We equip police bomb disposal teams and need a tracked, radio-controlled robot with an arm and gripper. It inspects and moves suspect objects so that nobody has to walk up to them.

1. Volume: 50 robots a year. Production cost at most €45,000 each, with no more than €10,000 spent on dedicated tooling.
2. Mass under 130 kg without a load. Four people lift it into a van.
3. It passes a 500 mm gap. The running gear is no longer than 1,200 mm.
4. It climbs building stairs with a 180 mm rise and a 270 mm going, and drives at 3 km/h on the flat.
5. It survives driving off a 150 mm kerb without damage to its drives.
6. The gripper reaches 1.7 m ahead of the tracks and 2.3 m above the floor, and lifts 10 kg at full reach straight ahead.
7. It grasps objects up to 220 mm wide, and can unscrew a cap without letting go.
8. It runs on 24 V for 4 hours at an average of 140 W, and charges without being opened.
9. It is used outdoors in all weathers and hosed down afterwards: IP66.
10. The operator, behind cover, needs views of the route ahead and behind, the gripper, and the scene from above.
11. No cable may hang along the arm where it can snag.
12. Our sights and tools clamp to MIL-STD-1913 rails. Our certified tool unit has a 62 × 56 mm body and a 22 mm panel neck.
13. A stop button within reach of an open palm halts all movement, and the robot then stays put on a stair.

## Design

**What the brief amounts to**

1. **Stairs set the running gear.** The nosings are √(180² + 270²) = 324 mm apart on a 33.7° slope. To bear on two nosings at all times, the belt needs over 649 mm on the ground.
2. **Full reach sets the arm.** At 2.14 m from the shoulder, 10 kg gives 210 N m. The arm itself, estimated at 24 kg centred 1.1 m out, adds about 260 N m. The shoulder must lift about 470 N m.

**Getting up a stair, and off a kerb**

3. **Swinging front arms carry the front of the belts.** A fixed nose would need its idler above the 180 mm step. The flat belt would then end at the front bogie and be only 514 mm long. With an arm 190 mm long, the idler drops to the ground for a 733 mm contact, or rises to an axle height of 254 mm.
4. **Four rocking bogies carry the rest.** They swing ±12° against dampers, so the wheels follow an edge.
5. **Two 450 W hub motors drive the belts.** Climbing takes 117 kg × 9.81 × sin 33.7° = 637 N. The motors give 2 × 42 N m / 0.088 m = 955 N at rated torque. At 100 rpm the speed is 3.3 km/h.
6. **A slip clutch protects each front arm.** Six disc-spring stacks of 1,000 N squeeze a disc between two linings. At a friction of 0.38 they slip at 2 × 6,000 N × 0.044 m × 0.38 = 200 N m, just under the reducer's repeated peak of 204 N m; should the friction be higher, it bears 369 N m for a moment. The encoder reads the arm itself, so a slip loses no position.
7. **Sprung idlers keep the belts tight.** Two springs of 37 N/mm, each pressed in by 28 mm, push with 2,070 N.

**An arm that reaches far and still folds**

8. **Three links of 510, 618 and 590 mm, then 474 mm to the fingertips.** Two links for the reach asked would each be about 760 mm long. Folded back from the shoulder, the pair would lie over the stop button and reach past the tracks. A telescope would need sliding seals and a cable take-up. Flat links 50 mm thick lie side by side, 5 mm apart, so neighbours fold past each other.
9. **Each link is a milled aluminium 6061 tub with a 3 mm lid.** Dowels carry shear into the lids of the three main links, which closes their sections against torsion. At its slim middle the lower arm is 88 mm deep with 3.5 mm walls. Without its lid, 474 N m × 44 mm / 708,000 mm⁴ gives about 30 MPa, where 6061-T6 yields at 240 MPa.
10. **The motors lie along the links.** A 100 mm motor on the joint axis would stick out of a 50 mm link. A worm stage turns the drive through 90° at 12:1, and a strain wave gear follows. Only the boom does without one: its motor has a 75:1 gearhead ahead of the worm.
11. **One worm stage serves eight joints:** turret, shoulder, two elbows, wrist, boom and both front arms. The cost limit decides this, since one case and its mirror image replace eight gearboxes.

| Joint | Load at full stretch | Motor gives* | Reducer's repeated peak |
|---|---|---|---|
| Shoulder, 160:1 | 474 N m | 516 N m | 841 N m |
| Elbow, 120:1 | 316 N m | 387 N m | 459 N m |
| Upper elbow, 100:1 | 151 N m | 322 N m | 204 N m |
| Wrist, 80:1 | about 49 N m | 258 N m | 96 N m |

   *0.48 N m × 12 × 0.8 × 0.7 × ratio. The controller limits the current where the reducer is the weaker.

12. **Bearings.** Turret and wrist use bought hollow units. The other strain wave joints use bare cup sets with slim crossed roller bearings, because complete units of that torque don't fit the links. A second bearing on the turret's cheek supports the lower arm from its other side.

**Gripping and turning**

13. **A self-locking M8 screw closes two fingers through links,** so the grip holds without power. The fingers open to about 250 mm.
14. **The claw rolls without end** on a hollow spindle with a slip ring. Its 8 N m gearmotor gives 22 N m through 17 and 47 teeth.

**Hull, power and water**

15. **Two 20 mm side plates, a folded 3 mm pan and two bulkheads form the hull.** A casting would use up the tooling budget, and a welded box would need its bearing seats machined after welding. The plates are milled down to 6 mm where strength isn't needed.
16. **Two 12 V, 28 Ah AGM batteries** hold 672 Wh against the 560 Wh asked. Lithium would be lighter, but the mass limit allows 17 kg of AGM and the cost limit favours it. They sit low and behind the centre, against the arm's weight.
17. **Screwed lids press 1.5 mm foam down to 1 mm,** where metal stops hold them. O-rings close the gaps at the joints.
18. **The wiring runs through 15 mm bores in the main joints.** The worst twist is 135° over 97 mm, or 1,390° a metre, where the data pairs bear 1,670°.
19. **The stop button cuts one line** that feeds the brakes, enables the main drives' bridges and holds the power relays, two of them in series for the arm. Brakes of 2.5 N m ahead of 32:1 hold 1,800 N at the belts, against the 637 N of the stair.

**How the pieces are made at 50 a year**

- Milled aluminium: side plates, links, boom, turret, bogies and worm cases. Most pocket corners are 8.5 mm in radius, so a stout cutter reaches them.
- Laser-cut: flat lids, hatches, gaskets and rubber. The belly pan is also folded, in 5052, which bends without cracking.
- Turned: wheels, sprockets, pivots and gear hubs. Stainless 420 is used for the bogie pivots, roller stubs and the made reducer housings and hubs.
- Sintered PA12: hollow joint covers and camera mounts, which so need no mould.
- Bought: motors, reducers, worm sets, bearings, belts, springs, dampers, cameras, radio, batteries and tool unit.

**Assembly and service**

1. Fit the drives, pods, pivots and roller stubs to the side plates, then close these on the pan and bulkheads.
2. Fit and wire the boards, lower the batteries in, and add the decks, battery lid and mast.
3. Add clutches, front arms, rollers, bogies and sprockets. Draw the idlers in, raise the front arms and work the belts on.
4. Mount the turret and the links in turn. Thread the bus through each joint before its plug goes on.
5. Close the lids and fit the rails, then add the claw and the boom with their cameras.

The batteries lift out by straps under a hinged lid. A belly hatch opens the way to the hull's servo motors.

**Check against the brief**

1. Cost: not costed; pieces, work and tooling must be priced before release. The shared worm stage, the AGM batteries and the lack of moulds and castings serve it.
2. Mass: to be weighed against the 130 kg allowed. The budget is 105 kg and the pieces add up to about 117 kg, or 124 kg with larger batteries; the change to the gripper comes on top. Four grips are fitted, for about 31 kg each.
3. Size: met, 450 mm wide for the 500 mm gap and about 1,065 mm long, of 1,200 mm, with the front arms level.
4. Stairs and speed: met on force (955 N against 707 N at 130 kg), contact length (733 mm against 649 mm) and speed (3.3 km/h against 3). Balance and the belts' grip on a stair are to be tested.
5. Kerb: to be tested.
6. Reach: met, 1,890 mm ahead for 1,700 mm asked and 2,540 mm up for 2,300 mm. The 10 kg lift isn't shown, with only 9 % to spare at the shoulder motor's rated torque and on assumed gear efficiencies, so it is to be tested, and a stronger motor fitted if it falls short. Moved there for long, the load would exceed the mean ratings of both elbow reducers, 281 and 140 N m, so the working cycle must be worked out. Forward, with the front arms lowered, about 465 N m of hull weight resists 390 N m of tipping. Sideways at full stretch the robot would tip, so the controller must be programmed to shorten the reach. It must do so too before driving and, by its inertial sensor, on slopes, as only 75 N m is left forward. These limits are to be tested.
7. Gripper: met for endless turning, missed for a sure hold on wide objects. The jaws open wide enough only at the fingertips. At 220 mm each pad splays outward by about 22°, so the hold needs a friction above tan 22° = 0.4 and is to be tested. The squeeze falls from about 175 N closed to 70 N wide open, so a heavy, wide object needs a finger under it. So that nothing slips, the pads must pivot to lie flat, on longer fingers that still leave 220 mm between them, and a stronger jaw drive that fits the hollow spindle be worked out for 10 kg in the wet. All this weighs on the arm's end, so the reserves of the shoulder and against tipping must be worked out anew.
8. Running time: not shown when warm, as 672 × 0.85 = 571 Wh barely covers the 560 Wh asked, so to be tested at this discharge rate, and missed in the cold. AGM then gives about 85 % for the rate and a fifth less near freezing: 672 × 0.85 × 0.8 = 457 Wh, or 3.3 hours. The batteries must grow to 40 Ah each, for 653 Wh, and the bay with them, clear of the folded arm. A tail socket charges the batteries.
9. IP66: to be tested.
10. Views: met with five cameras, but only one of the arm's three can be watched at a time. Whether that is enough must be asked of the buyer.
11. Cables: met for the robot's own. A camera's lead outside the arm could snag, so the boom camera's leaves by its foot, inside the hollow post. A camera on the wrist's rail would need a lead outside, so there is none: the claw's own camera and the boom's show the gripper. A powered tool on the arm would still need one from the tool unit at the tail, so a way for its circuits through the joints must be worked out.
12. Interfaces: met, with a 22.3 mm panel hole for the tool unit's neck and seven rails.
13. Stop: met by the track brakes, 1,800 N against 637 N, and a button standing 47 mm above the rear deck, but not shown for the camera head. Its actuators have no brake, so the tilt needs one unless a test shows that it stays up. Roll, jaws, pan and tilt depend on the relays alone, and a single welded one could leave the jaws closing on a hand. The arm's supply therefore passes two relays in series, and the power board refuses to start while either is welded.

Other weak spots: only the turret has stop lugs, so the cables in the arm's joints rely on the encoders until the links get lugs too. Some port plugs hold in only 3.5 mm of thread and need bosses behind the wall. The reducer ratings, and the turret bearing under 470 N m of tilting, must be checked against the catalogue before ordering.

**It can still drop its find or stop early in the cold**

The changes that the checks and weak spots call for aren't yet in the model that follows. Those in checks 7 and 8 hold up its release.

design.py (build123d, millimetres) builds the pieces and their assembly, and ends with product, the parts list, where each made piece names the folder of its shop programs. Part 1 of 6:

FILE: design.py
from contextlib import contextmanager
from math import acos, asin, atan2, cos, degrees, dist, hypot, pi, radians, sin, tan
from types import SimpleNamespace as Sizes

from build123d import *


# Standard threads and heads
PITCH = {3: 0.5, 4: 0.7, 5: 0.8, 6: 1, 8: 1.25, 10: 1.5, 12: 1.75, 16: 2}
CLEARANCE = {3: 3.4, 4: 4.5, 5: 5.5, 6: 6.6, 8: 9, 10: 11}
CAP_HEAD = {3: 5.5, 4: 7, 5: 8.5, 6: 10, 8: 13, 10: 16}  # ISO 4762
BUTTON_HEAD = {3: 5.7, 4: 7.6, 5: 9.5, 6: 10.5, 8: 14}  # ISO 7380
SUNK_HEAD = 2.24  # ISO 10642, times the thread
BEARINGS = {71800: (10, 19, 5), 3001: (12, 28, 12), 6804: (20, 32, 7), 6805: (25, 37, 7), 6807: (35, 47, 7),  # ISO 15
            708: (70, 86, 8), 908: (90, 106, 8), 1108: (110, 126, 8)}  # slim crossed rollers
PRESS, PIN_FIT, BEARING_FIT, BOND, PLAY, LEAD_IN = 0.04, 0.02, 0.01, 0.02, 0.05, 0.5
SEATS = {number: (round(outside - BEARING_FIT, 2), width) for number, (_, outside, width) in BEARINGS.items()}  # (bore, depth); M7
INSERT_D, INSERT_L = 6, 6  # heat-set insert M5
SEAL_T, SEAL_GAP = 1.5, 1  # closed-cell EPDM foam gaskets, free and squeezed
LAND, PRINTED_LAND, SHIM_D, RIVET_NUT = {3: 4.8, 4: 6.5, 8: 14}, 7, 8, (6, 9)  # what the screws draw a lid onto
CORNER = 8.5  # inside corners of milled pockets
DOWEL, LARGE_DOWEL = (5, 12), (8, 20)  # ISO 2338 m6, in reamed holes
PANEL_HOLE = 22.3  # IEC 60947-5-1
PORT, PORT_PITCH = 12, 1.5  # EN 60423 thread of glands, vent and accessory ports

# Hull, in the robot's frame (x forward, y left): outlines are (x, z), widths are from the centre plane
HULL_IN, SIDE_T, HULL_TOP = 96, 20, 235
HULL_OUT = HULL_IN + SIDE_T
SIDE_OUTLINE = [(-440, 80), (240, 80), (262, 69), (333, 69), (368, 104), (368, 186), (341, HULL_TOP), (-490, HULL_TOP), (-502, 222), (-500, 204), (-466, 180), (-466, 106)]
SIDE_POCKETS = [[(92, 218), (92, 190), (166, 126), (190, 126), (240, 180), (240, 218)], [(84, 92), (152, 92), (152, 124), (104, 166), (100, 130), (84, 130)],
                [(204, 92), (244, 92), (244, 156), (232, 156), (204, 126)]]
REAR_EYE, EYE_D = (-482, 216), 20
PAN_T, PAN_BEND, PAN_GROOVE, BELLY = 3, 4, 2, 84
PAN_LINE = [(-462, HULL_TOP), (-462, 108), (-438, BELLY), (342, BELLY), (364, 106), (364, 185), (336, HULL_TOP), (310, HULL_TOP)]
PAN_HALF, NOSE = HULL_IN + PAN_GROOVE, PAN_LINE[4][0]
BULKHEAD_X, BULKHEAD_T, BULKHEAD_FOOT, BULKHEAD_SCREWS = (-314, 42), 12, 124, (132, 178)
BULKHEAD_WINDOW = (20, 204, 76, 231)
BELLY_HATCH, BELLY_OPENING, STANDOFF_D = (176, 128), (144, 96), 4.2
BELLY_HATCH_SCREWS = [(x, y) for x in (-80, 0, 80) for y in (-56, 0, 56) if x or y]
EYE_OUTLINE = [(NOSE, 108), (378, 108), (386, 190), (398, 218), (396, 242), (378, 252), (360, 244), (352, 222), (NOSE, 196)]
EYE_AT, EYE_Y, EYE_T, EYE_SCREWS = (376, 229), 85, 15, (140, 172)
BACKING, BACKING_SCREWS = (343, 110, NOSE - PAN_T, 182), [(351, 120), (351, 160)]  # ties each eye to its side plate
BUMPER, BUMPER_AT, CHARGE_AT = (14, 30, 8), (-60, 135), (-36, 172)  # (y, z) on the nose
NOSE_SCREWS = [(23, y) for y in (-60, 0, 60)]  # up the nose's slope; like those on deck, lower arm and cheek, they blank threads for accessories
DECK_REAR, DECK_STEP, DECK_FRONT, DECK_FLANGE, DECK_TOP = 44, 55, 330, 6, 262
DECK_BLOCK = [(DECK_STEP, -100), (284, -100), (326, -52), (326, 52), (284, 100), (DECK_STEP, 100)]
DECK_PORT, DECK_PORT_Z, DECK_PORT_DEPTHS = 18, 250.5, (10.5, 14)  # from the outer corner of each slanted face; tapped and drilled
DECK_BLANK, DECK_BLANK_DEPTH = (160, 250.5), 14
DECK_SCREW_Y, DECK_SCREWS, REAR_DECK_SCREWS = 108, (60, 145, 230, 300), (-450, -404, -330)
REAR_DECK, REAR_DECK_T, REAR_DECK_Z = (-466, -HULL_OUT, -316, HULL_OUT), 5, HULL_TOP + SEAL_GAP
VENT_AT = (-342, 0)
HATCH, HATCH_T = (63, -72, 137, 72), 3
HATCH_SCREWS = [(x, y) for x in (68, 132) for y in (-65, -22, 22, 65)] + [(100, -67), (100, 67)]
LID_REAR, LID_FRONT, GASKET_T, LID_BASE = -315, 43, 3, HULL_TOP + 2
LID_FACETS = [(HULL_OUT, 243), (90, 250), (44, 250), (18, 258)]  # (y, z) from the edge to the ridge
LID_RECESS, LID_RECESS_Z = (-22, -74, 70, 74), 244
HINGE_Y, HINGE_LID_X, HINGE_DECK_Z, LATCH_Y, LATCH_X = 48, 0, 253, 66, (-340, -290, -250)
HINGE_AXIS, LID_SWING, LATCH_AXIS, LATCH_SWING, KEEPER_SCREWS = (DECK_STEP - 4.5, 251), 105, (-326, 256), 28, (-7, 7)
BATTERY, BATTERY_X, TERMINALS, MAT_T = (166, 175, 125), (-221, -51), [(-60, -45), (-60, 45)], 12
BATTERY_Z, MATS_Y, FRAME_Z, FUSE_L, CHARGING_FUSE_Y = BELLY + PAN_T + MAT_T, (-52, 52), 140, 58, 20  # cables and straps run beside the mats
CUSHION, CUSHIONS_AT = (50, 16, 25), [(x, y) for x in (-205, -67) for y in (-79, 79)]  # squeezed
STRAP_W, STRAP_T, STRAP_LOOP = 25, 1, (100, 26)
POD, POD_H, POD_LID_T, FIN_H, FIN_PITCH = (-75, 112, 75, 192), 76, 5, 5, 7
POD_Z, POD_WIRE_X = (POD[1] + POD[3]) / 2, 60
POD_SCREWS = [(x, POD_Z + z) for x in (-68, -35, 0, 35, 68) for z in (-33, 33)]
CONTROLLER, CONTROLLER_SCREWS = (84, 48, 24), [(-48, POD_Z), (48, POD_Z)]
STOP_AT, SWITCH_AT, TOOL_UNIT_AT, GLANDS_AT = (-440, -6), (-426, 60), (-426, -72), [(-342, -22), (-342, 22)]
STOP_BUTTON_H = 47  # the highest thing on its deck, and open to a palm from above and behind
BRACKET_OUTLINE = [(-388, 206), (-324, 206), (-314, 236), (-356, 304), (-384, 308), (-482, 314), (-500, 308), (-500, 288), (-484, 282), (-412, 284), (-398, 252)]
BRACKET_T, BRACKET_SCREWS, REAR_GRIP = 10, [(-376, 218), (-344, 218)], (-485, 298)
CROSS_AT, CROSS_D, CROSS_SPAN, TUBE_WALL = (-378, 280), 32, (-170, 192), 3
GRIP_L, GRIP_D, GRIP_KNOB = 88, 24, 30

# Running gear
TRACK_Y, TRACK_W, CARCASS, CLEAT, HORN, TRACK_LINKS = 185, 80, 7, 8, 13, 40
WHEEL_D, WHEEL_W, WHEEL_GAP, WHEEL_SEAT = 80, 23, 26, 4
WHEEL_BORE, CLIP_GROOVE, CLIP_T = 27.98, 29.4, 1.2  # N7; DIN 472
WHEEL_Z = CARCASS + CLEAT + WHEEL_D / 2
AXLE_D, AXLE_HALF = 15, WHEEL_GAP / 2 + WHEEL_SEAT
SPROCKET_AT, SPROCKET_D, SPROCKET_TEETH, SPROCKET_T, DRUM_W, DRUM_WEB = (-418, 118), 176, 10, 12, 32, 4
SPROCKET_PILOT, SPROCKET_CIRCLE, CAP_CIRCLE = 40, 60, 96
HUB_D, HUB_TAIL, HUB_CIRCLE, HUB_ANGLES, HUB_SLOT = 124, 56, 72, (-30, 30, 90, 150), (50, 16)  # slot: (reach, width), lets the leads through beside the tail
ROLLERS_AT, STUB_D, STUB_SEAT = [(-260, 173), (262, 192)], 16, 10
ROLLER_CAP_D, ROLLER_CAP_CIRCLE, WHEEL_DISH = 54, 42, 4
STUB_SHANK, COLLAR_D, COLLAR_T = 22, 38, 5
BOGIE_X, BOGIE_Z, BOGIE_HALF, BOGIE_T, BOGIE_PLATE_T, PIVOT_D, JOURNAL_D, ROCK = 177, 100, 80, 17, 3, 25, 16, 12
BOGIE_DROP, BOGIE_IN = BOGIE_Z - WHEEL_Z, TRACK_Y - (BOGIE_T + BOGIE_PLATE_T) / 2
BOGIE_SIDE = [(12, -34), (40, -50), (72, -59), (90, -57), (95, -42), (58, -8), (52, 6), (30, 6), (14, 24)]
BOGIE_SCREWS = [(s * x, z) for x, z in ((14, 12), (14, -14), (42, -32)) for s in (-1, 1)]
DAMPER_LOW, DAMPER_TOP, DAMPER_W = (46, -4), (84, POD_Z), 10  # on the bogie; on the pod
DAMPER_PIN, DAMPER_THREAD, DAMPER_THREAD_L, DAMPER_EYE = 10, 8, 13, 16  # ISO 7379
FRONT_PIVOT, FRONT_ARM, FRONT_SWING = (298, 120), 190, 45
FRONT_DROOP = degrees(asin((FRONT_PIVOT[1] - WHEEL_Z) / FRONT_ARM))
FRONT_FLANGE_Y, FRONT_FLANGE_T, FRONT_BLOCK, FRONT_HALF, FRONT_H, FRONT_BOSS = 141, 7, 52, 15, 79, 16
ROD_D, ROD_PITCH, ROD_NUT, SPRING_D, SPRING_L, YOKE_BAR = 14, 40, 16, 30, 72, (132, 147)
ROD_START, ROD_TRAVEL, ROD_REACH, GUIDE_START, BUSH_D, BUSH_L, WIPER_D, WIPER_L = -0.5, 12, 24, -2, 16, 25, 20, 3.5
DRAW_ROD, DRAW_ROD_L, DRAW_BORE, DRAW_FLOOR = 8, 150, 20, 42

# Slip clutch of each front arm; heights are from the arm's friction face
CLUTCH_D, CLUTCH_T, CLUTCH_WEB, LINING_BORE, LINING_T = 95, 3, 3.5, 81, 1
CLUTCH_RIM_D, CLUTCH_RIM, CLUTCH_CIRCLE, CLUTCH_SCREWS, PRESSURE_RING_T = 126, (-4.5, 3), 111, 6, 6
DISC_SPRING_D, DISC_SPRINGS_H, DISC_SPRINGS_Z = 12, 3.9, -3
HEADS_RECESS, TANG, TANG_D, SPINDLE_SEAL, SPINDLE_GROOVE = (41.5, 4), 5, 14, (15, 1.5), (15.6, -19, 2)  # groove: (root, from the side plate's floor, width)

# Worm stage, the same in eight joints; heights are from the outer face of the link's floor
FLOOR, PILOT_D, INPUT_D, KEY, TUBE_D, CABLE_BORE, TUBE_SEAT, TUBE_GRIP, STAGE_TOP = 6, 42, 25, 4, 18, 15, -22, 8, 40
MODULE, WHEEL_TEETH, STARTS, LEAD_ANGLE, PRESSURE_ANGLE, BACKLASH = 1, 36, 3, 12, 20, 0.1
WORM_PD, WHEEL_PD = STARTS * MODULE / sin(radians(LEAD_ANGLE)), WHEEL_TEETH * MODULE / cos(radians(LEAD_ANGLE))
WORM_LEAD = pi * WORM_PD * tan(radians(LEAD_ANGLE))
WORM_Y, WORM_Z, WORM_L, WORM_ROOT_GAP, WORM_FLANKS, WORM_SHOULDERS, WORM_NECK = (WORM_PD + WHEEL_PD) / 2, 26.5, 18, 0.8, 41, (-16, 23.6), 11.5
WORM_END, WORM_SHIM = 29.5, (15, 18.9, 1)  # shim: (inside, outside, nominal thickness)
WHEEL_FACE, WHEEL_HUB, WHEEL_RIM, HOB_OVERSIZE, LONG_KEY_L = 10, 11, 39.6, 7, 10
CASE_D, CASE_TOP, CASE_END, CASE_SEAT, CASE_SCREWS = 62, 38, -26, 35, [(-26, 0), (26, 0), (0, -26)]
ANVIL_WAY, SEALING_CAP = 15, (16, 4)  # behind the worm's far bearing; cap: (bore, width)
ENCODER_CIRCLE, ENCODER_EARS = 52, -20
MOTOR_X, MOTOR_FRAME, MOTOR_PILOT, MOTOR_CIRCLE, MOTOR_BODY, MOTOR_L = 32, 40, 30, 46, 82, 100  # 40 mm servo flange

# Strain wave gears in catalogue sizes; depths are from the outer face of the floor that carries them
# Turret and wrist have hollow shaft units with their own bearings.
OUTPUT_PILOT, OUTPUT_BORE = 1, 36
TURRET_UNIT = Sizes(size=40, ratio=100, d=126, length=52, circle=114, screw=6, count=8, phase=22.5, out=100, out_circle=80, out_screw=6, out_count=8, out_phase=22.5, grams=3300,
                    rating="flat series, 185 N m, repeated peak 398, momentary 700")
WRIST_UNIT = Sizes(size=20, ratio=80, d=90, length=34, circle=82, screw=4, count=8, phase=22.5, out=74, out_circle=62, out_screw=4, out_count=6, out_phase=30, grams=1000,
                   rating="high torque series, 44 N m, mean 61, repeated peak 96, momentary 165")
# No unit for the torques of shoulder, elbows and front arms goes into the links, so each of these joints is built round a bare cup set and a slim crossed roller bearing.
# spline: (across, width); pilot: (across, length); cup: (across, depth of its floor); boss: (across, bore, thickness); d, flange, end: the housing
SHOULDER_GEAR = Sizes(size=40, ratio=160, spline=(135, 17), pilot=(110, 4), cup=(102, 50), boss=(64, 32, 4), circle=120, screw=6, screw_l=30, count=16, phase=-2, bearing=1108, d=134, flange=15, end=50,
                      land=51, length=54, out=110, clamp=12, out_circle=50, out_screw=10, out_count=8, out_phase=22.5, grams=1700, rating="382 N m, mean 586, repeated peak 841, momentary 1530")
ELBOW_GEAR = Sizes(size=32, ratio=120, spline=(110, 14), pilot=(90, 3), cup=(82, 41), boss=(52, 26, 3.2), circle=100, screw=5, screw_l=25, count=16, phase=0, bearing=908, d=114, flange=12, end=43,
                   land=44, length=45, out=90, clamp=12, out_circle=40, out_screw=8, out_count=8, out_phase=22.5, grams=890, rating="178 N m, mean 281, repeated peak 459, momentary 892")
SMALL_GEAR = Sizes(size=25, ratio=100, spline=(85, 10), pilot=(67, 3), cup=(62, 33), boss=(40, 20, 3), circle=75, screw=4, screw_l=20, count=16, phase=0, bearing=708, d=92, flange=7, end=31,
                   land=35, length=36, out=70, clamp=9, out_circle=30, out_screw=6, out_count=8, out_phase=22.5, grams=420, rating="87 N m, mean 140, repeated peak 204, momentary 369")
SPLINE_RECESS, SPACER_L, SPACER_LIP, RETAINER_T, CAM_HUB, SLEEVE_FLANGE, SLEEVE_TOP, WEB_PLATE_T = 1, 8, 3, 1, 11.3, (45, 2), 19, 3
GEAR_SHIM_T = 0.5  # nominal
DUST_RINGS = {40: (125, 3.5), 32: (113.6, 5.7), 25: (91.6, 5.7), 20: (89.6, 5.7)}  # greased O-rings between the links
GEAR_SEALS = {40: (119, 3.5), 25: (79, 3.5)}  # the same in the mouths of the housings that no link covers

# Turret: outlines are (forward, up) from the shoulder axis
TURRET_X, TURRET_FACE, BASE_TOP, SHOULDER_Z = 240, 266, 275, 349
BASE_UNDER, FOOT = TURRET_FACE - OUTPUT_PILOT, BASE_TOP - SHOULDER_Z
TURRET_SWING, STOP_RADII, STOP_ANGLE, STOP_H = 110, (68, 84), 12, 2.7
HOUSING_Y, HOUSING_BACK, HOUSING_TOP = -25, -47, 55
HOUSING_OUTLINE = [(-142, FOOT), (81, FOOT), (96, 32), (90, 58), (66, 71), (-25, 71), (-142, 18)]
HOUSING_ROOM = [(-142, FOOT), (72, FOOT), (88, 28), (48, 72), *HOUSING_OUTLINE[5:]]
HOUSING_LID_SCREWS = [(-136, FOOT + 6), (-84, FOOT + 6), (71, -52), (84, 20), (38, 66), (-20, 66), (-136, 13)]
FLUTES_Z, FLUTE_W, FRONT_FLUTES, FRONT_FLUTE_DEPTH = (-12, 8, 28), 7, [(-54, -34), (31, 60)], 2  # along the front face, from the camera
HOUSING_FEET, FOOT_GRIP = [(x, y) for x in (-128, -75, 75) for y in (-16, 12)], 61  # (x, y) on the base
HOUSING_DOWELS, CHEEK_DOWELS, HOUSING_PORT = [(-101, -2), (57, -2)], (-50, 20), (-4, 34)
BASE_OUTLINE = [(-142, -83), (81, -83), (84, -30), (84, 40), (56, 90), (-100, 90), (-142, 22)]
CHEEK_Y, CHEEK_T, CHEEK_SCREWS, CHEEK_BLANKS = 90, 12, (-80, -20, 40), [(-94, -50), (-87, -62)]
CHEEK_OUTLINE = [(-98, FOOT - 10), (54, FOOT - 10), (66, -50), (62, 45), (43, 66), (-18, 66), (-111, -25)]
RIGHT_GRIP, LEFT_GRIP, RIGHT_LAMP, LEFT_LAMP, TURRET_RAIL = (76, 48), (42, 40), (-22, -26), (36, -8), (-74, 10)
TURRET_CAMERA, TURRET_CAMERA_Y, TURRET_CAMERA_SCREWS = 0.66, -36, [(-21, 0), (21, 0)]  # share of the way up the front face
LAMP_D, LAMP_L, LAMP_STAND, LAMP_LEAD, LEAD_WAY = 54, 96, 31, 10, 5.5

# Arm links: outlines are (along, across) from the root axis
LINK_T, LID_T, LINK_GAP, WALL, SKIN, BOSS, WEB = 50, 3, 5, 3.5, 3, 5.5, 5
TUB, LINK_Y = LINK_T - LID_T, LINK_T / 2 + LINK_GAP
LARGE_TIP, SMALL_TIP = [(-27, 64), (-64, 23), (-64, -23), (-27, -64)], [(-24, 54), (-54, 20), (-54, -20), (-24, -54)]
LARGE_SCREWS = [(u, s * v) for u, v in [(-58.5, 20.5), (-24.5, 58.5), (82, 58.5)] for s in (-1, 1)]
SMALL_SCREWS = [(u, s * v) for u, v in [(-48.5, 17.5), (-21.5, 48.5), (78, 48.5)] for s in (-1, 1)]
LARGE_COVER = [*LARGE_TIP, (90, -64), (90, -20), (72, -15), (72, 15), (90, 20), (90, 64)]
SMALL_COVER = [*SMALL_TIP, (86, -54), (86, 54)]
COVER_H, COVER_SKIN, COVER_LAND, PIVOT_COVER_T, SHOULDER_COVER_T = 10, 2, 8, 6, 8
LOWER_L, ROOT_PAD, ROOT_PAD_END = 510, 4, 165
LOWER_OUTLINE = [*LARGE_TIP, (112, -64), (168, -48), (396, -48), (412, -64), *[(LOWER_L - u, -v) for u, v in LARGE_TIP], (412, 64), (392, 40), (237, 40), (ROOT_PAD_END, 64)]
LOWER_LID_SCREWS = [(108, -59), (172, -43), (280, -43), (370, -43), (160, 59), (250, 35), (370, 35)]
LOWER_BLANKS = [(u, z) for u in (12, 60, 448, 496) for z in (12, 36)]  # on its rear edge
LOWER_DOWELS = [(140, -50.5), (208, -43), (244, -43), (325, -43), (394, -43), (122, 59), (205, 45.5), (280, 35), (310, 35), (340, 35)]
SHOULDER_COVER = [*LARGE_TIP, (4, -64), (52, -22), (104, -6), (104, 64)]
SHOULDER_COVER_SCREWS = [*LARGE_SCREWS[:4], (0, -58.5), (96, 58.5)]
MIDDLE_END, MIDDLE_LEAN = (610, 100), 4
MIDDLE_OUTLINE = [*LARGE_TIP, (92, -64), (106, -53), (223, -53), (483, 46), *[(MIDDLE_END[0] - u, MIDDLE_END[1] - v) for u, v in SMALL_TIP], (508, 154), (474, 118), (257, 31), (118, 31), (92, 64)]
MIDDLE_LID_SCREWS = [(222, -48), (310, -15), (400, 20), (482, 51), (258, 26), (366, 69), (476, 113)]
MIDDLE_DOWELS = [(125, -48), (175, -48), (266, -31), (355, 2.5), (441, 35.5), (135, 26), (200, 26), (294, 40.5), (330, 55), (421, 91.5)]
FORE_L, FORE_LEAN, FORE_HALF = 590, 6, 39
FORE_ROOT = [(104, FORE_HALF), (88, 54), *SMALL_TIP, (88, -54), (104, -FORE_HALF)]
FORE_OUTLINE = [*FORE_ROOT, *[(FORE_L - u, -v) for u, v in FORE_ROOT]]
FORE_LID_SCREWS = [(u, v) for u in (185, 295, 405) for v in (-34, 34)]
FORE_DOWELS = [(u, v) for u in (245, 345) for v in (-34, 34)]
LOWER_RAIL, MIDDLE_RAIL, FORE_RAILS = (310, -4), (170, -11), (185, 390)
RAIL_L, RAIL_W, RAIL_H, RAIL_NECK, RAIL_FOOT, RAIL_SLOT, RAIL_PITCH = 100, 21.2, 12, 15.6, 3, 5.3, 10  # MIL-STD-1913
RAIL_SCREWS = [(u, v) for u in (-40, 40) for v in (-15, 15)]

# Wrist, and the claw in (up, along) from the wrist housing's front face
WRIST_L, WRIST_HALF, WRIST_TUB, WRIST_WALL, ROLL_DEPTH = 152, 52, 69, 8, 36
WRIST_OUTLINE = [(-50, -22), (-24, -WRIST_HALF), (WRIST_L, -WRIST_HALF), (WRIST_L, WRIST_HALF), (-24, WRIST_HALF), (-50, 22)]
WRIST_LID_SCREWS = [(46, -48.7), (66, 47), (148, -12), (148, 30)]
WRIST_COVER = [(-50, -22), (-24, -52), (-4, -52), (24, -24), (24, 24), (-4, 52), (-24, 52), (-50, 22)]
WRIST_COVER_SCREWS, WRIST_COVER_H = [(-45, -19), (-18, -46.5), (-12, 46.5)], 22
WRIST_SIDE_RAIL, WRIST_TOP_RAIL = (78, 0), 92
HEAD_BLOCK, HEAD_L, HEAD_SCREWS = 26, 42, [(-44, 22), (44, 22), (-46, -29), (46, -29)]
HEAD_DOWELS, ROTOR_D, SLEEVE_D = [(-45, 8), (45, 8)], 7.8, 10
PINION_TEETH, GEAR_TEETH, GEAR_FACE, GEAR_Z, GEAR_BORE, PINION_BORE, GEAR_CLIP = 17, 47, 11, 3, 32, 8, (30.3, 1.5)
ROLL_CENTRES, ROLL_MOTOR_ANGLE, ROLL_MOTOR_SCREWS = MODULE * (PINION_TEETH + GEAR_TEETH) / 2, 150, (26, 4, 35)  # screws: (circle, count, phase)
ROLL_STACK, JAW_STACK = [(32, 55), (30, 45), (28, 35)], [(26, 52), (22, 68)]  # (across, long): gearhead, motor, brake with controller; gearhead with thrust bearings, motor with controller
ROLL_MOTOR_L = sum(length for _, length in ROLL_STACK)
SLIP_RING_D, SLIP_RING_L, SLIP_RING_Z, SLIP_RIB = 22, 28, -37, (8, 27, 44.5)  # rib: (thick, wide, high)
SPINDLE_FACE, SPINDLE_BORE, SPINDLE_SPIGOT = 50, 30, 36
TAIL_D, TAIL_BORE, TAIL_END, TAIL_FLOOR = 29, 25, SLIP_RING_Z + 0.5, 5  # the spindle reaches back into the wrist round the jaw motor
PALM_SCREWS, PALM_BASE, PALM_HALF, PALM_FLOOR = [(x, y) for x in (-14, 14) for y in (-25, 25)], 58, 20, 92
PALM_SIDE = [(42, PALM_BASE), (57, 82), (57, 112), (50, 122)]
PALM_SLOTS = [(17, PALM_FLOOR), (8.5, 105)]  # (inner end, floor) of the fingers' slots, over the motor and round the nut
PALM_TOP, FINGER_PIN, LINK_PIN = PALM_SIDE[-1][1], 8, 5
FINGER_PIVOT, FINGER_HORN, FINGER_T, HORN_T, JAW_LINK, JAW_LINK_T = (42, 108), (17, 116), 22, 14, 30, 3
JAW_FACE, PAD_T = [(2, 322), (11, 255)], 2
FINGER_OUTLINE = [(56, 112), (58, 210), (12, 298), (7, 322), *JAW_FACE, (22, 243), (31, 204), (31, 128), (14, 123), (10, 119), (10, 111), (34, 96)]
FINGER_HEEL, FINGER_SWING = (3, 12), 34  # the heel lies on the palm's floor when the finger is fully open, short of the links' dead centre
FINGER_SLOTS = (166, 188)
JAW_MOTOR_FACE, JAW_MOTOR_SCREWS, JAW_SCREW, JAW_SCREW_END = 99, [(0, -10), (0, 10)], 8, 128
NUT_H, NUT_TAIL_D, NUT_TAIL, NUT_THREAD, NUT_SEAL, NUT_GROOVE = 12, 12, 45, 30, (10, 1), (10.4, 3, 1.4)  # groove: (root, from the end, width)

# Camera boom and head
BOOM_Y, BOOM_LEAN, TILT_AT = -32, -10, (397, 109)
BOOM_OUTLINE = [*SMALL_TIP, (78, -54), (136, 3), (317, 78), (412, 72), (434, 94), (434, 124), (416, 142), (346, 150), (110, 54)]
BOOM_COVER = [*SMALL_TIP, (78, -54), (134, 1), (112, 54)]
BOOM_COVER_SCREWS = [*SMALL_SCREWS[:4], (75, -48.5), (123, -2), (105, 48.5)]
BOOM_LID_SCREWS = [(165, 71), (180, 27), (315, 83), (410, 77.5), (414, 136.5), (346, 144.5)]
BOOM_HATCH, BOOM_HATCH_SCREWS, BOOM_WINDOW = [(137, 5), (260, 56), (272, 76), (254, 111), (116, 55)], [(254, 66), (244, 97)], [(192, 57), (232, 73)]
BOOM_PIVOT_CIRCLE, BOOM_PIVOT_SEAT, BOOM_RING = 40, 28, (52, 2.5)
BOOM_BOSS, BOOM_SEAL, BOOM_GROOVE = 76, (63, 3), (62, 70, 1.5)  # groove: (inside, outside, depth)
ACTUATOR_D, ACTUATOR_L, ACTUATOR_CIRCLE, ACTUATOR_OUT, ACTUATOR_OUT_CIRCLE, ACTUATOR_NOSE, ACTUATOR_BORE = 44, 24, 38, 28, 21, 7, 12
ACTUATOR_SEAL, ACTUATOR_GROOVE = (25, 1.5), (25.5, 0.5, 2)  # groove: (root, from the face, width)
SEAL_LEAD_L, SEAL_LEAD_ANGLE, SEAL_LEAD_R = 1, 20, 1  # ISO 3601-2 lead-in of the bores that these O-rings enter
PAN_BOX, PAN_TUB, PAN_X, PAN_DEPTH, PAN_CAP = (-62, -51, 25, 54), 49, -22, 26, (44, 16)
PAN_LID_SCREWS = [(x, z) for x in (-57, 20) for z in (-46, 49)]
POST_H, POST_SCREWS, BOOM_CAMERA = 66, [(-28, 0), (28, 0)], (168, 58, 66)

# Mast, from the cross tube's axis
MAST_Y, MAST_D, MAST_SPRING_X, MAST_SPRING, BLOCK_T, BLOCK_H, BLOCK_FLOOR = 168, 42, 34, (48, 80), 26, 54, 24
MAST_SET_SCREWS, DIMPLE = (-10, 10), 2
COLLAR_SCREW_Z, COLLAR_SEAT = 40, MAST_D / 2 + 3
RADIO_Z, RADIO, RADIO_SCREWS = 250, (98, 100, 164), [(x, y) for x in (-22, 22) for y in (-22, 22)]
AERIALS_AT, AERIAL_L, AERIAL_D = [(-22, -36), (-22, 36)], 404, 17
MAST_CAMERA, MAST_CAMERA_DIP, CAMERA_SCREWS = (118, 56, 52), 28, [(0, -12), (0, 12)]
REAR_CAMERA_Y, REAR_CAMERA_D, REAR_CAMERA_L, REAR_CAMERA_RISE = -50, 44, 84, 62

# Sockets of bought units, and the cable tie mounts
MOTOR_SOCKET, COMPUTER_SOCKET, CONTROLLER_SOCKET, ACTUATOR_SOCKET = (10, 0, -MOTOR_BODY), (-55, -25, 18), 9, 15
RADIO_SOCKETS, TIE_MOUNT, TIE_H, CABLE_D = [(0, -43, 0), (-34, 0, RADIO[2])], 13, 4, 4.4

# Boards
BOARD_T, BOARD_Z, STANDOFF = 1.6, 10, 10
DRIVER, DRIVER_HOLES = (70, 42), [(-19, 0), (19, 0)]
JUNCTION, JUNCTION_HOLES = (54, 42), [(-10, 0), (10, 0)]
POWER, POWER_HOLES, POWER_AT = (112, 120), [(x, y) for x in (-51, 51) for y in (-55, 0, 55)], (-382, 0)
POWER_STUDS, STUD_H = {"BAT": (-39, 0), "GND": (-34, 52)}, 9
COMPUTER, COMPUTER_HOLES, COMPUTER_AT = (110, 90, 36), [(x, y) for x in (-60, 60) for y in (-36, 36)], (244, 0)
HULL_DRIVERS = {"right front arm": (94, -48, 180), "turret": (94, 0, 0), "left front arm": (94, 48, 180)}  # (x, y, turn), under the deck hatch
SHOULDER_DRIVER, TURRET_JUNCTION = (-70, 20.5, 22), (53, 6.8, 90)
ELBOW_DRIVER, MIDDLE_JUNCTION, FORE_DRIVERS = (295, -4, 180), (420, 60, 21), [(220, 0, 0), (370, 0, 180)]
WRIST_JUNCTION, BOOM_DRIVER = (77.5, 20, 0), (235, 75, 22)
SHOULDER_TURN, ELBOW_TURN, FORE_TURN = 188, 166, -14  # how each motor is laid into its link


# Sketches and features

def polar(r, angle, centre=(0, 0)):
    return centre[0] + r * cos(radians(angle)), centre[1] + r * sin(radians(angle))


def circle_of(d, count, phase=0, centre=(0, 0)):
    return [polar(d / 2, phase + 360 * k / count, centre) for k in range(count)]


def moved(spots, x, y, turn=0):
    return [polar(hypot(*p), degrees(atan2(p[1], p[0])) + turn, (x, y)) for p in spots]


def mirrored(side):
    return [*side, *[(-x, y) for x, y in reversed(side)]]


def heading(a, b):
    return degrees(atan2(b[1] - a[1], b[0] - a[0]))


def outline(points, outer=0, inner=0):
    """A polygon with its outside and inside corners rounded."""
    if sum(a[0] * b[1] - a[1] * b[0] for a, b in zip(points, points[1:] + points[:1])) < 0:
        points = points[::-1]
    turns = [(heading(b, c) - heading(a, b)) % 360 for a, b, c in zip(points[-1:] + points, points, points[1:] + points[:1])]
    with BuildSketch() as sketch:
        Polygon(*points, align=None)
        for radius, convex in ((outer, True), (inner, False)):
            rounded = [p for p, turn in zip(points, turns) if (turn < 180) == convex]
            if radius and rounded:
                fillet([v for v in sketch.vertices() if any(dist((v.X, v.Y), p) < 1e-4 for p in rounded)], radius)
    return sketch.sketch


def corners(x0, y0, x1, y1):
    return [(x0, y0), (x1, y0), (x1, y1), (x0, y1)]


def rect(x0, y0, x1, y1, radius=0):
    return outline(corners(x0, y0, x1, y1), radius)


def centred(length, width, radius=0):
    return rect(-length / 2, -width / 2, length / 2, width / 2, radius)


def discs(d, spots=((0, 0),)):
    with BuildSketch() as sketch:
        with Locations(*spots):
            Circle(d / 2)
    return sketch.sketch


def slot(a, b, width):
    with BuildSketch() as sketch:
        with Locations(((a[0] + b[0]) / 2, (a[1] + b[1]) / 2)):
            SlotCenterToCenter(dist(a, b), width, rotation=heading(a, b))
    return sketch.sketch


def hexagon(flats):
    return outline(circle_of(flats / cos(pi / 6), 6))


def room(points, screws=(), islands=(), wall=WALL):
    """The pocket inside a wall, clear of screw bosses and of islands (x, y, radius), with corners that the cutter reaches."""
    with BuildSketch() as path:
        add(outline(points, 0, CORNER))
        offset(amount=-wall - CORNER)
        for x, y, radius in [*[(*p, BOSS) for p in screws], *islands]:
            with Locations((x, y)):
                Circle(radius + CORNER, mode=Mode.SUBTRACT)
    with BuildSketch() as sketch:
        add(path.faces().sort_by(SortBy.AREA)[-1])
        offset(amount=CORNER)
    return sketch.sketch


def level(axis, at):
    """The sketch plane across an axis: (y, z) across x, (x, z) across y, (x, y) across z, or parallel to a given plane."""
    return axis.offset(at) if isinstance(axis, Plane) else {"x": Plane.YZ.offset(at), "y": Plane.XZ.offset(-at), "z": Plane.XY.offset(at)}[axis]


def pad(sketch, start, end, axis="z", mode=Mode.ADD):
    run = level(axis, end).origin - level(axis, start).origin
    faces = [face.moved(level(axis, start).location) for one in (sketch if isinstance(sketch, list) else [sketch]) for face in one.faces()]
    extrude(faces, amount=run.length, dir=run.normalized(), mode=mode)


def pocket(sketch, start, end, axis="z"):
    pad(sketch, start, end, axis, Mode.SUBTRACT)


def holes(d, spots, start, end, axis="z"):
    pocket(discs(d, spots), start, end, axis)


def bore(d, start, end, at=(0, 0), axis="z"):
    holes(d, [at], start, end, axis)


def tapped(size, spots, start, end, axis="z"):
    """Blind threads, with the tap drill three pitches deeper."""
    holes(size, spots, start, end, axis)
    holes(size - PITCH[size], spots, end, end + 3 * PITCH[size] * (1 if end > start else -1), axis)


def dowelled(d, spots, start, end, axis="z"):
    """Blind reamed holes, with the drill deeper than the reamer."""
    holes(d, spots, start, end, axis)
    holes(d - 0.2, spots, end, end + (1 if end > start else -1), axis)


def port_plane(a, b, along, z):
    """On the upright face over the edge from a to b of an anticlockwise outline, z outward."""
    return Plane((*polar(along, heading(a, b), a), z), x_dir=(0, 0, 1), z_dir=(*polar(1, heading(a, b) - 90), 0))


def groove(d, root, start, width):
    """Profile points of a square groove in that diameter."""
    return [(d, start), (root, start), (root, start + width), (d, start + width)]


def cones(d, small, spots, start, toward, axis="z"):
    """90 degree countersinks or lead-ins at the mouths of holes."""
    plane = level(axis, start)
    inward = level(axis, toward).origin - plane.origin
    with Locations(*[Plane(plane.from_local_coords(p), z_dir=inward).location for p in spots]):
        Cone(d / 2, small / 2, (d - small) / 2, align=(Align.CENTER, Align.CENTER, Align.MIN), mode=Mode.SUBTRACT)


def countersunk(size, spots, start, end, axis="z"):
    cones(SUNK_HEAD * size, size, spots, start, end, axis)
    holes(CLEARANCE[size], spots, start, end, axis)


def seat(d, start, end, at=(0, 0), axis="z"):
    """A fitting bore with its lead-in."""
    cones(d + 2 * LEAD_IN, d - LEAD_IN, [at], start, end, axis)
    bore(d, start, end, at, axis)


def seal_bore(part, d, depth, at=(0, 0), axis="z"):
    """A bore that a shaft's O-ring enters from level 0, over a shallow cone that blends into it."""
    bore(d, 0, depth, at, axis)
    with Locations(level(axis, 0).location * Pos(*at)):
        Cone(d / 2 + SEAL_LEAD_L * tan(radians(SEAL_LEAD_ANGLE)), d / 2, SEAL_LEAD_L, align=(Align.CENTER, Align.CENTER, Align.MIN), mode=Mode.SUBTRACT)
    fillet(part.edges(Select.LAST).filter_by(GeomType.CIRCLE).sort_by(SortBy.RADIUS)[0], SEAL_LEAD_R)


def turned(*profile, mode=Mode.ADD):
    """Revolves a profile of (diameter, z) about z."""
    revolve(outline([(d / 2, z) for d, z in profile]).face().moved(Plane.XZ.location), Axis.Z, mode=mode)


def lead_in(d, z, way):
    """Profile points of a chamfered shaft end at z; way is 1 where the diameter begins and -1 where it ends."""
    return [(d - 2 * LEAD_IN, z), (d, z + way * LEAD_IN)][::way]


def bevel(part, at, size, axis=Axis.Z):
    """Chamfers the outer edge of the largest face at that height."""
    faces = part.faces().filter_by(axis).filter_by_position(axis, at - 0.01, at + 0.01)
    chamfer(faces.sort_by(SortBy.AREA)[-1].outer_wire().edges(), size)


def tooth_flank(teeth, helix=0):
    """An involute in the transverse section: (radius, half the tooth's angle) at root, pitch circle and tip."""
    pitch_r = teeth * MODULE / cos(radians(helix)) / 2
    pressure = atan2(tan(radians(PRESSURE_ANGLE)), cos(radians(helix)))
    base = pitch_r * cos(pressure)
    involute = lambda r: tan(acos(min(base / r, 1))) - acos(min(base / r, 1))
    return [(r, degrees(pi / teeth / 2 - BACKLASH / pitch_r / 2 + involute(pitch_r) - involute(r))) for r in (pitch_r - 1.25 * MODULE, pitch_r, pitch_r + MODULE)]


def gear_outline(teeth):
    """Spur teeth, one of them centred on x."""
    flank = tooth_flank(teeth)
    (root, foot), _, (tip, crest) = flank
    with BuildSketch() as sketch:
        with BuildLine():
            for k in range(teeth):
                middle = 360 * k / teeth
                for side in (-1, 1):
                    ThreePointArc(*[polar(r, middle + side * half) for r, half in flank])
                Line(polar(tip, middle - crest), polar(tip, middle + crest))
                Line(polar(root, middle + foot), polar(root, middle + 360 / teeth - foot))
        make_face()
    return sketch.sketch


def fixing_spots(gear, at=(0, 0), turn=0):
    return circle_of(gear.circle, gear.count, gear.phase + turn, at)


def output_spots(gear, at=(0, 0)):
    return circle_of(gear.out_circle, gear.out_count, gear.out_phase, at)


def drive_seat(gear, at, turn, lowest=-1000, faces=(0, FLOOR)):
    """Pilot bore, screw holes and threads in the floor that carries a strain wave gear outside and its worm case inside."""
    seat(PILOT_D, *faces, at)
    countersunk(gear.screw, [p for p in fixing_spots(gear, at, turn) if p[1] > lowest], *faces[::-1])
    holes(4, moved(CASE_SCREWS, *at, turn), *faces)


def spline_seat(gear, at=(0, 0), start=0):
    """The ring-shaped recess that centres a circular spline."""
    pocket(discs(gear.spline[0], [at]) - discs(gear.cup[0] - 2, [at]), start, start + SPLINE_RECESS)


def web_top(gear):
    return gear.length - LINK_GAP + WEB


def cup_island(gear, at=(0, 0)):
    return *at, gear.d / 2 + 1 + SKIN


def output_cup(gear, way, at=(0, 0)):
    """The recess in a driven link that takes the gear, with the web that is bolted to its output and the way for the bus."""
    face = gear.length - LINK_GAP
    bore(gear.d + 2, 0, face - OUTPUT_PILOT, at)
    bore(gear.out, 0, face, at)
    bore(way, face, web_top(gear), at)
    holes(CLEARANCE[gear.out_screw], output_spots(gear, at), face, web_top(gear))


def key_seat(d, z, straight=LONG_KEY_L):
    """DIN 6885, in the +x side of a shaft."""
    pocket(slot((0, z - straight / 2), (0, z + straight / 2), KEY), d / 2 - 2.5, d, "x")


def board_bosses(spots, place, floor, top=BOARD_Z, cutter=2 * CORNER):
    spots = moved(spots, *place)
    if dist(*spots) < cutter + 7:  # too close for the pocket's cutter
        pad(slot(*spots, 8), floor, top - 1.5)
    pad(discs(7, spots), floor, top)
    tapped(3, spots, top, top - 5.5)


def lands(size, spots, top, depth):
    """Blind threads in lands that stand through the gasket, so that the screws clamp on metal."""
    pad(discs(LAND[size], spots), top - SEAL_GAP, top)
    tapped(size, spots, top, top - depth)


def lid_threads(small, large=(), top=TUB):
    lands(3, small, top, 7)
    if large:
        lands(4, large, top, 12)


def lid_dowels(spots):
    """They pass shear to the lid, which so closes the link's section against torsion."""
    dowelled(DOWEL[0], spots, TUB - SEAL_GAP, LINK_T - DOWEL[1])


def lid_holes(small, large=(), dowels=()):
    for d, spots in ((CLEARANCE[3], small), (CLEARANCE[4], large), (DOWEL[0], dowels)):
        if spots:
            holes(d, spots, 0, LID_T)


def gasket(face, window, *round_lands):
    """Each of round_lands is (diameter, spots)."""
    with BuildPart() as part:
        pad(face, 0, SEAL_T)
        pocket([window, *[discs(d + 0.1, spots) for d, spots in round_lands if spots]], 0, SEAL_T)
    return part.part


def stop_lug(angle, centre=(0, 0)):
    return outline([polar(r, angle + s * STOP_ANGLE / 2, centre) for s in (-1, 1) for r in STOP_RADII[::s]])


def pan_section(play=0):
    """The bent sheet seen from the side; with play, the groove that takes it."""
    with BuildSketch() as sketch:
        (tail, top), lip = PAN_LINE[0], PAN_LINE[-1][0]
        whole = outline([(tail, top + 40), *PAN_LINE[1:-1], (lip - 40, top), (lip - 40, top + 40)], PAN_BEND + PAN_T)
        add(offset(whole, play, mode=Mode.PRIVATE) if play else whole)
        add(offset(whole, -PAN_T - play, mode=Mode.PRIVATE), mode=Mode.SUBTRACT)
        add(rect(tail - 10, top + 10 * play, lip - 20, top + 60), mode=Mode.SUBTRACT)
        add(rect(lip - 60, top - 10, lip, top + 10), mode=Mode.SUBTRACT)
        if play:
            add(discs(PAN_T + 2 * play, [(lip, top - PAN_T / 2)]))
    return sketch.sketch


# Hull

HUB_SPOTS = [polar(HUB_CIRCLE / 2, a, SPROCKET_AT) for a in HUB_ANGLES]
BOGIES_AT = [(-BOGIE_X, BOGIE_Z), (BOGIE_X, BOGIE_Z)]
POD_FEET = POD_SCREWS[:2] + POD_SCREWS[-2:]
ABOVE_PAN = BELLY + PAN_T + 6
STANDOFFS_AT = [*moved(POWER_HOLES, *POWER_AT), *[p for place in HULL_DRIVERS.values() for p in moved(DRIVER_HOLES, *place)]]
RIVET_NUTS_AT = moved(BELLY_HATCH_SCREWS, *COMPUTER_AT)
REAR_DECK_SPOTS = [(x, s * DECK_SCREW_Y) for x in REAR_DECK_SCREWS for s in (-1, 1)]
TURRET_FLOOR = TURRET_FACE - TURRET_UNIT.length
NOSE_SLOPE = heading(*PAN_LINE[5:7])
NOSE_PLANE = Plane(Pos(PAN_LINE[5][0], 0, PAN_LINE[5][1]) * Rot(Y=-NOSE_SLOPE))  # z inward
DECK_PORTS = [port_plane(*DECK_BLOCK[1:3], DECK_PORT, DECK_PORT_Z), port_plane(*DECK_BLOCK[3:5], dist(*DECK_BLOCK[3:5]) - DECK_PORT, DECK_PORT_Z)]

def make_right_side_plate():
    with BuildPart() as part:
        pad(outline(SIDE_OUTLINE, 6, CORNER), 0, SIDE_T)
        pocket([outline([(s * x, z) for x, z in points], 6.5, 6.5) for points in SIDE_POCKETS for s in (-1, 1)], FLOOR, SIDE_T)
        pocket([rect(-452, 186, -396, 218, CORNER), rect(-348, 94, -326, 196, CORNER), rect(-302, 92, -214, 140, CORNER), rect(-58, 128, 32, 176, CORNER), rect(284, 174, 336, 218, CORNER)], FLOOR, SIDE_T)
        bore(SMALL_GEAR.d + 1, FLOOR, SIDE_T, FRONT_PIVOT)
        drive_seat(SMALL_GEAR, FRONT_PIVOT, 0, ABOVE_PAN, (FLOOR, 0))
        spline_seat(SMALL_GEAR, FRONT_PIVOT, FLOOR - SPLINE_RECESS)
        seat(HUB_TAIL, SIDE_T, 0, SPROCKET_AT)
        pocket(slot(SPROCKET_AT, polar(HUB_SLOT[0] - HUB_SLOT[1] / 2, 0, SPROCKET_AT), HUB_SLOT[1]), 0, SIDE_T)  # the drive's body covers it
        holes(CLEARANCE[6], HUB_SPOTS, 0, SIDE_T)
        for d, spots in ((STUB_D, ROLLERS_AT), (PIVOT_D, BOGIES_AT)):
            for at in spots:
                seat(d, SIDE_T, SIDE_T - STUB_SEAT, at)
            holes(CLEARANCE[8], spots, 0, SIDE_T)
        ties = [(x, z) for x in BULKHEAD_X for z in BULKHEAD_SCREWS]
        holes(CLEARANCE[5], ties, 0, SIDE_T)
        holes(10, ties, SIDE_T - 6, SIDE_T)
        holes(CLEARANCE[4], POD_FEET, 0, SIDE_T)
        holes(CLEARANCE[8], BACKING_SCREWS, 0, SIDE_T)
        pocket(slot((POD_WIRE_X, POD_Z - 10), (POD_WIRE_X, POD_Z + 10), 22), 0, SIDE_T)  # cable way
        bore(EYE_D, 0, SIDE_T, REAR_EYE)
        tapped(6, BRACKET_SCREWS, SIDE_T, SIDE_T - 12)
        tapped(4, [(x, DECK_SCREW_Y - HULL_IN) for x in DECK_SCREWS + REAR_DECK_SCREWS], HULL_TOP, HULL_TOP - 12, "y")
        pocket(pan_section(0.3), 0, PAN_GROOVE)  # filled with sealant
    return part.part


def make_left_side_plate():
    with BuildPart() as part:
        mirror(make_right_side_plate(), Plane.XY)
    return part.part


def make_belly_pan():
    with BuildPart() as part:
        pad(pan_section(), -PAN_HALF, PAN_HALF, "y")
        holes(STANDOFF_D, STANDOFFS_AT, BELLY, BELLY + PAN_T)
        pocket(Pos(*COMPUTER_AT) * centred(*BELLY_OPENING, 4), BELLY, BELLY + PAN_T)
        holes(RIVET_NUT[0], RIVET_NUTS_AT, BELLY, BELLY + PAN_T)
        holes(RIVET_NUT[0], NOSE_SCREWS, 0, PAN_T, NOSE_PLANE)
        holes(CLEARANCE[6], [(s * EYE_Y, z) for s in (-1, 1) for z in EYE_SCREWS], NOSE - PAN_T, NOSE, "x")
        bore(PANEL_HOLE, PAN_LINE[0][0], PAN_LINE[0][0] + PAN_T, CHARGE_AT, "x")
    return part.part


def make_belly_hatch():
    with BuildPart() as part:  # carries the computer, and opens the way to the hull's three servo motors
        pad(centred(*BELLY_HATCH, 8), 0, HATCH_T)
        holes(STANDOFF_D, COMPUTER_HOLES, 0, HATCH_T)
        countersunk(4, BELLY_HATCH_SCREWS, HATCH_T, 0)
    return part.part


def make_belly_hatch_gasket():
    return gasket(centred(*BELLY_HATCH, 8), centred(*BELLY_OPENING, 4), (RIVET_NUT[1], BELLY_HATCH_SCREWS))


def make_bulkhead():
    y0, z0, y1, z1 = BULKHEAD_WINDOW
    with BuildPart() as part:
        pad(rect(-HULL_IN, BULKHEAD_FOOT, HULL_IN, HULL_TOP), -BULKHEAD_T / 2, BULKHEAD_T / 2)
        pocket([rect(s * y0, z0, s * y1, z1, CORNER) for s in (-1, 1)], -BULKHEAD_T / 2, BULKHEAD_T / 2)
        pocket(rect(-76, FRAME_Z + 12, 76, 194, CORNER), SKIN - BULKHEAD_T / 2, BULKHEAD_T / 2)
        for s in (-1, 1):
            tapped(5, [(z, 0) for z in BULKHEAD_SCREWS], s * HULL_IN, s * (HULL_IN - 13), "x")
    return part.part


def make_towing_eye():
    with BuildPart() as part:
        pad(outline(EYE_OUTLINE, 3, CORNER), -EYE_T / 2, EYE_T / 2)
        bore(EYE_D + 4, -EYE_T / 2, EYE_T / 2, EYE_AT)
        tapped(6, [(z, 0) for z in EYE_SCREWS], NOSE, NOSE + 11, "x")
    return part.part


def make_eye_backing():
    half = HULL_IN - EYE_Y
    with BuildPart() as part:
        pad(rect(*BACKING, 2), -half, half)
        holes(8, BACKING_SCREWS, -half, half)
        holes(CLEARANCE[6], [(z, 0) for z in EYE_SCREWS], BACKING[0], BACKING[2], "x")
    return part.part


def hatch_outline(inset):
    x0, y0, x1, y1 = HATCH
    return rect(x0 + inset, y0 + inset, x1 - inset, y1 - inset, CORNER)


def make_turret_deck():
    unit, axis, under, left = TURRET_UNIT, (TURRET_X, 0), TURRET_FLOOR - FLOOR, DECK_BLOCK[-1][1]
    with BuildPart() as part:
        pad(rect(DECK_REAR, -HULL_OUT, DECK_FRONT, HULL_OUT, 3), HULL_TOP, HULL_TOP + DECK_FLANGE)
        pad(outline(DECK_BLOCK, 6), HULL_TOP, DECK_TOP)
        bevel(part, DECK_TOP, 2.5)
        pocket(room(DECK_BLOCK, islands=[(*axis, unit.d / 2 + 5), (DECK_BLANK[0], left - 10, 12), *[(port.origin.X, port.origin.Y, 18) for port in DECK_PORTS]], wall=6), HULL_TOP, DECK_TOP - 12)
        pad(discs(unit.d + 10, [axis]), under, HULL_TOP)
        bore(unit.d + 1, TURRET_FLOOR, DECK_TOP, axis)
        drive_seat(unit, axis, 0, faces=(TURRET_FLOOR, under))
        pocket(hatch_outline(-0.3), DECK_TOP - HATCH_T, DECK_TOP)
        pocket(hatch_outline(8), DECK_TOP - HATCH_T - SEAL_GAP, DECK_TOP)  # rebate for the gasket
        pocket(hatch_outline(12), HULL_TOP, DECK_TOP)
        tapped(3, HATCH_SCREWS, DECK_TOP - HATCH_T, DECK_TOP - HATCH_T - 6)
        pad([stop_lug(s * (TURRET_SWING + STOP_ANGLE + 1), axis) for s in (-1, 1)], DECK_TOP, DECK_TOP + STOP_H)
        holes(CLEARANCE[4], [(x, s * DECK_SCREW_Y) for x in DECK_SCREWS for s in (-1, 1)], HULL_TOP, HULL_TOP + DECK_FLANGE)
        tapped(4, [(s * HINGE_Y, HINGE_DECK_Z) for s in (-1, 1)], DECK_STEP, DECK_STEP + 7, "x")
        for port in DECK_PORTS:
            for d, depth in zip((PORT, PORT - PORT_PITCH), DECK_PORT_DEPTHS):
                bore(d, 0, -depth, axis=port)
        tapped(8, [DECK_BLANK], left, left - DECK_BLANK_DEPTH, "y")
    return part.part


def make_deck_hatch():
    with BuildPart() as part:
        pad(hatch_outline(0), 0, HATCH_T)
        holes(CLEARANCE[3], HATCH_SCREWS, 0, HATCH_T)
    return part.part


def make_hatch_gasket():
    return gasket(hatch_outline(8.2), hatch_outline(12))


def make_rear_deck_gasket():
    return gasket(rect(*REAR_DECK, 3), rect(PAN_LINE[0][0] + PAN_T, -HULL_IN, BULKHEAD_X[0] - BULKHEAD_T / 2, HULL_IN, 3), (SHIM_D, REAR_DECK_SPOTS))


def make_rear_deck():
    with BuildPart() as part:
        pad(rect(*REAR_DECK, 3), 0, REAR_DECK_T)
        holes(CLEARANCE[4], REAR_DECK_SPOTS, 0, REAR_DECK_T)
        holes(PANEL_HOLE, [STOP_AT, SWITCH_AT, TOOL_UNIT_AT], 0, REAR_DECK_T)
        holes(12, [*GLANDS_AT, VENT_AT], 0, REAR_DECK_T)
        holes(4, [(LATCH_X[0], s * LATCH_Y + y) for s in (-1, 1) for y in KEEPER_SCREWS], 0, REAR_DECK_T)
    return part.part


def make_battery_lid():
    with BuildPart() as part:
        pad(outline(mirrored([(HULL_OUT, LID_BASE), *LID_FACETS])), LID_REAR, LID_FRONT, "x")
        pocket(rect(*LID_RECESS, CORNER), LID_RECESS_Z, DECK_TOP)
        pocket(rect(LATCH_X[2] + 8, -90, LID_RECESS[0] - 6, 90, CORNER), LID_BASE, LID_FACETS[1][1] - 4)
        pocket(rect(LID_REAR + 10, -24, LID_RECESS[0] - 6, 24, CORNER), LID_BASE, LID_FACETS[3][1] - 5)
        tapped(4, [(x, s * LATCH_Y) for x in LATCH_X[1:] for s in (-1, 1)], LID_FACETS[1][1], LID_FACETS[1][1] - 7)
        holes(4, [(HINGE_LID_X, s * HINGE_Y) for s in (-1, 1)], LID_BASE, DECK_TOP)
    return part.part


def make_lid_gasket():
    with BuildPart() as part:
        pad(rect(LID_REAR, -HULL_OUT + 2, LID_FRONT, HULL_OUT - 2, 3), 0, GASKET_T)
        pocket(rect(LID_REAR + 7, -HULL_IN - 4, LID_FRONT - 7, HULL_IN + 4, 6), 0, GASKET_T)
    return part.part


def make_battery_mat():
    with BuildPart() as part:
        pad(centred(2 * BATTERY[0], 20, 6), 0, MAT_T)
    return part.part


def make_battery_frame():
    reach = BATTERY[0] / 2 + STRAP_T + 0.2
    with BuildPart() as part:
        pad(rect(BULKHEAD_X[0] + BULKHEAD_T / 2, -HULL_IN, BULKHEAD_X[1] - BULKHEAD_T / 2, HULL_IN, 3), 0, 8)
        pocket([Pos(x, 0) * centred(BATTERY[0], BATTERY[1] + 1, 5) for x in BATTERY_X], 0, 8)
        pocket(rect(BATTERY_X[0] - reach, -STRAP_W / 2 - 2, BATTERY_X[1] + reach, STRAP_W / 2 + 2), 0, 8)
    return part.part


def make_battery_cushion():
    with BuildPart() as part:
        pad(centred(*CUSHION[:2]), 0, CUSHION[2])
    return part.part


def make_pod():
    _, z0, x1, z1 = POD
    ear_x, ear_top = DAMPER_TOP[0], BOGIE_IN - DAMPER_W - HULL_OUT
    with BuildPart() as part:
        pad(outline(mirrored([(x1, z0), (x1, POD_Z - 22), (ear_x + 10, POD_Z - 6), (ear_x + 10, POD_Z + 6), (x1, POD_Z + 22), (x1, z1)]), 7, CORNER), 0, ear_top - 3)
        pad([slot((s * (x1 - 4), POD_Z), (s * ear_x, POD_Z), DAMPER_EYE) for s in (-1, 1)], ear_top - 3, ear_top)
        pad(rect(*POD, 7), 0, POD_H - SEAL_GAP)
        fillet([e for e in part.edges().filter_by(Axis.Z) if abs(abs(e.center().X) - x1) < 0.01 and abs(abs(e.center().Y - POD_Z) - DAMPER_EYE / 2) < 0.01], CORNER)
        pocket(room(corners(*POD), POD_SCREWS), 0, POD_H)
        lands(4, POD_SCREWS, POD_H, 9)
        tapped(4, POD_FEET, 0, 12)
        tapped(DAMPER_THREAD, [(s * ear_x, POD_Z) for s in (-1, 1)], ear_top, ear_top - DAMPER_THREAD_L - 2)
    return part.part


def make_pod_gasket():
    return gasket(rect(*POD, 7), room(corners(*POD), POD_SCREWS), (LAND[4], POD_SCREWS))


def make_pod_lid():
    top = POD_LID_T + FIN_H
    with BuildPart() as part:
        pad(rect(*POD, 7), 0, top)
        with BuildSketch() as gaps:
            with Locations((0, POD_Z)):
                with GridLocations(FIN_PITCH, 0, 18, 1):
                    Rectangle(4.5, 120)
                Ellipse(54, 26, mode=Mode.SUBTRACT)
        flutes = [face.bounding_box() for face in gaps.faces()]
        pocket([slot((b.center().X, b.min.Y + 2.25), (b.center().X, b.max.Y - 2.25), 4.5) for b in flutes], POD_LID_T, top)
        pocket([Pos(*p) * centred(18 if p in POD_FEET else 6, 16) for p in POD_SCREWS], POD_LID_T, top)
        holes(CLEARANCE[4], POD_SCREWS, 0, top)
        tapped(3, CONTROLLER_SCREWS, 0, 5.5)
    return part.part


def make_rear_bracket():
    with BuildPart() as part:
        pad(outline(BRACKET_OUTLINE, 8, CORNER), 0, BRACKET_T)
        seat(CROSS_D + 0.1, BRACKET_T, 0, CROSS_AT)
        holes(CLEARANCE[6], BRACKET_SCREWS, 0, BRACKET_T)
        bore(8, 0, BRACKET_T, REAR_GRIP)
        bore(5, CROSS_AT[1], CROSS_AT[1] + 30, (CROSS_AT[0], BRACKET_T / 2), "y")
    return part.part


def make_cross_tube():
    with BuildPart() as part:
        pad(discs(CROSS_D), *CROSS_SPAN)
        bore(CROSS_D - 2 * TUBE_WALL, *CROSS_SPAN)
        for side, spots in ((-1, [s * (HULL_OUT + BRACKET_T / 2) for s in (-1, 1)]), (1, [MAST_Y + y for y in MAST_SET_SCREWS])):
            holes(5.2, [(0, z) for z in spots], side * CROSS_D / 2, side * (CROSS_D / 2 - DIMPLE), "y")  # the set screws key into these
    return part.part


def make_grip():
    with BuildPart() as part:
        turned((CLEARANCE[8], 0), *lead_in(GRIP_D, 0, 1), (GRIP_D, GRIP_L - 12), (GRIP_KNOB, GRIP_L - 8), (GRIP_KNOB, GRIP_L - 2), (GRIP_KNOB - 4, GRIP_L), (16, GRIP_L), (16, 10), (CLEARANCE[8], 10))
    return part.part


# Running gear

ROD_Z = [TRACK_Y - FRONT_FLANGE_Y + s * ROD_PITCH / 2 for s in (-1, 1)]
ROD_THREAD, ROD_END = FRONT_BLOCK + SPRING_L, YOKE_BAR[1] - 1
CLUTCH_SPOTS, ROLLER_CAP_SPOTS = circle_of(CLUTCH_CIRCLE, CLUTCH_SCREWS, 180 / CLUTCH_SCREWS), circle_of(ROLLER_CAP_CIRCLE, 3)
CLUTCH_BACK = -LINING_T - CLUTCH_T
AXLE_END = AXLE_HALF + BEARINGS[3001][2] - 0.1
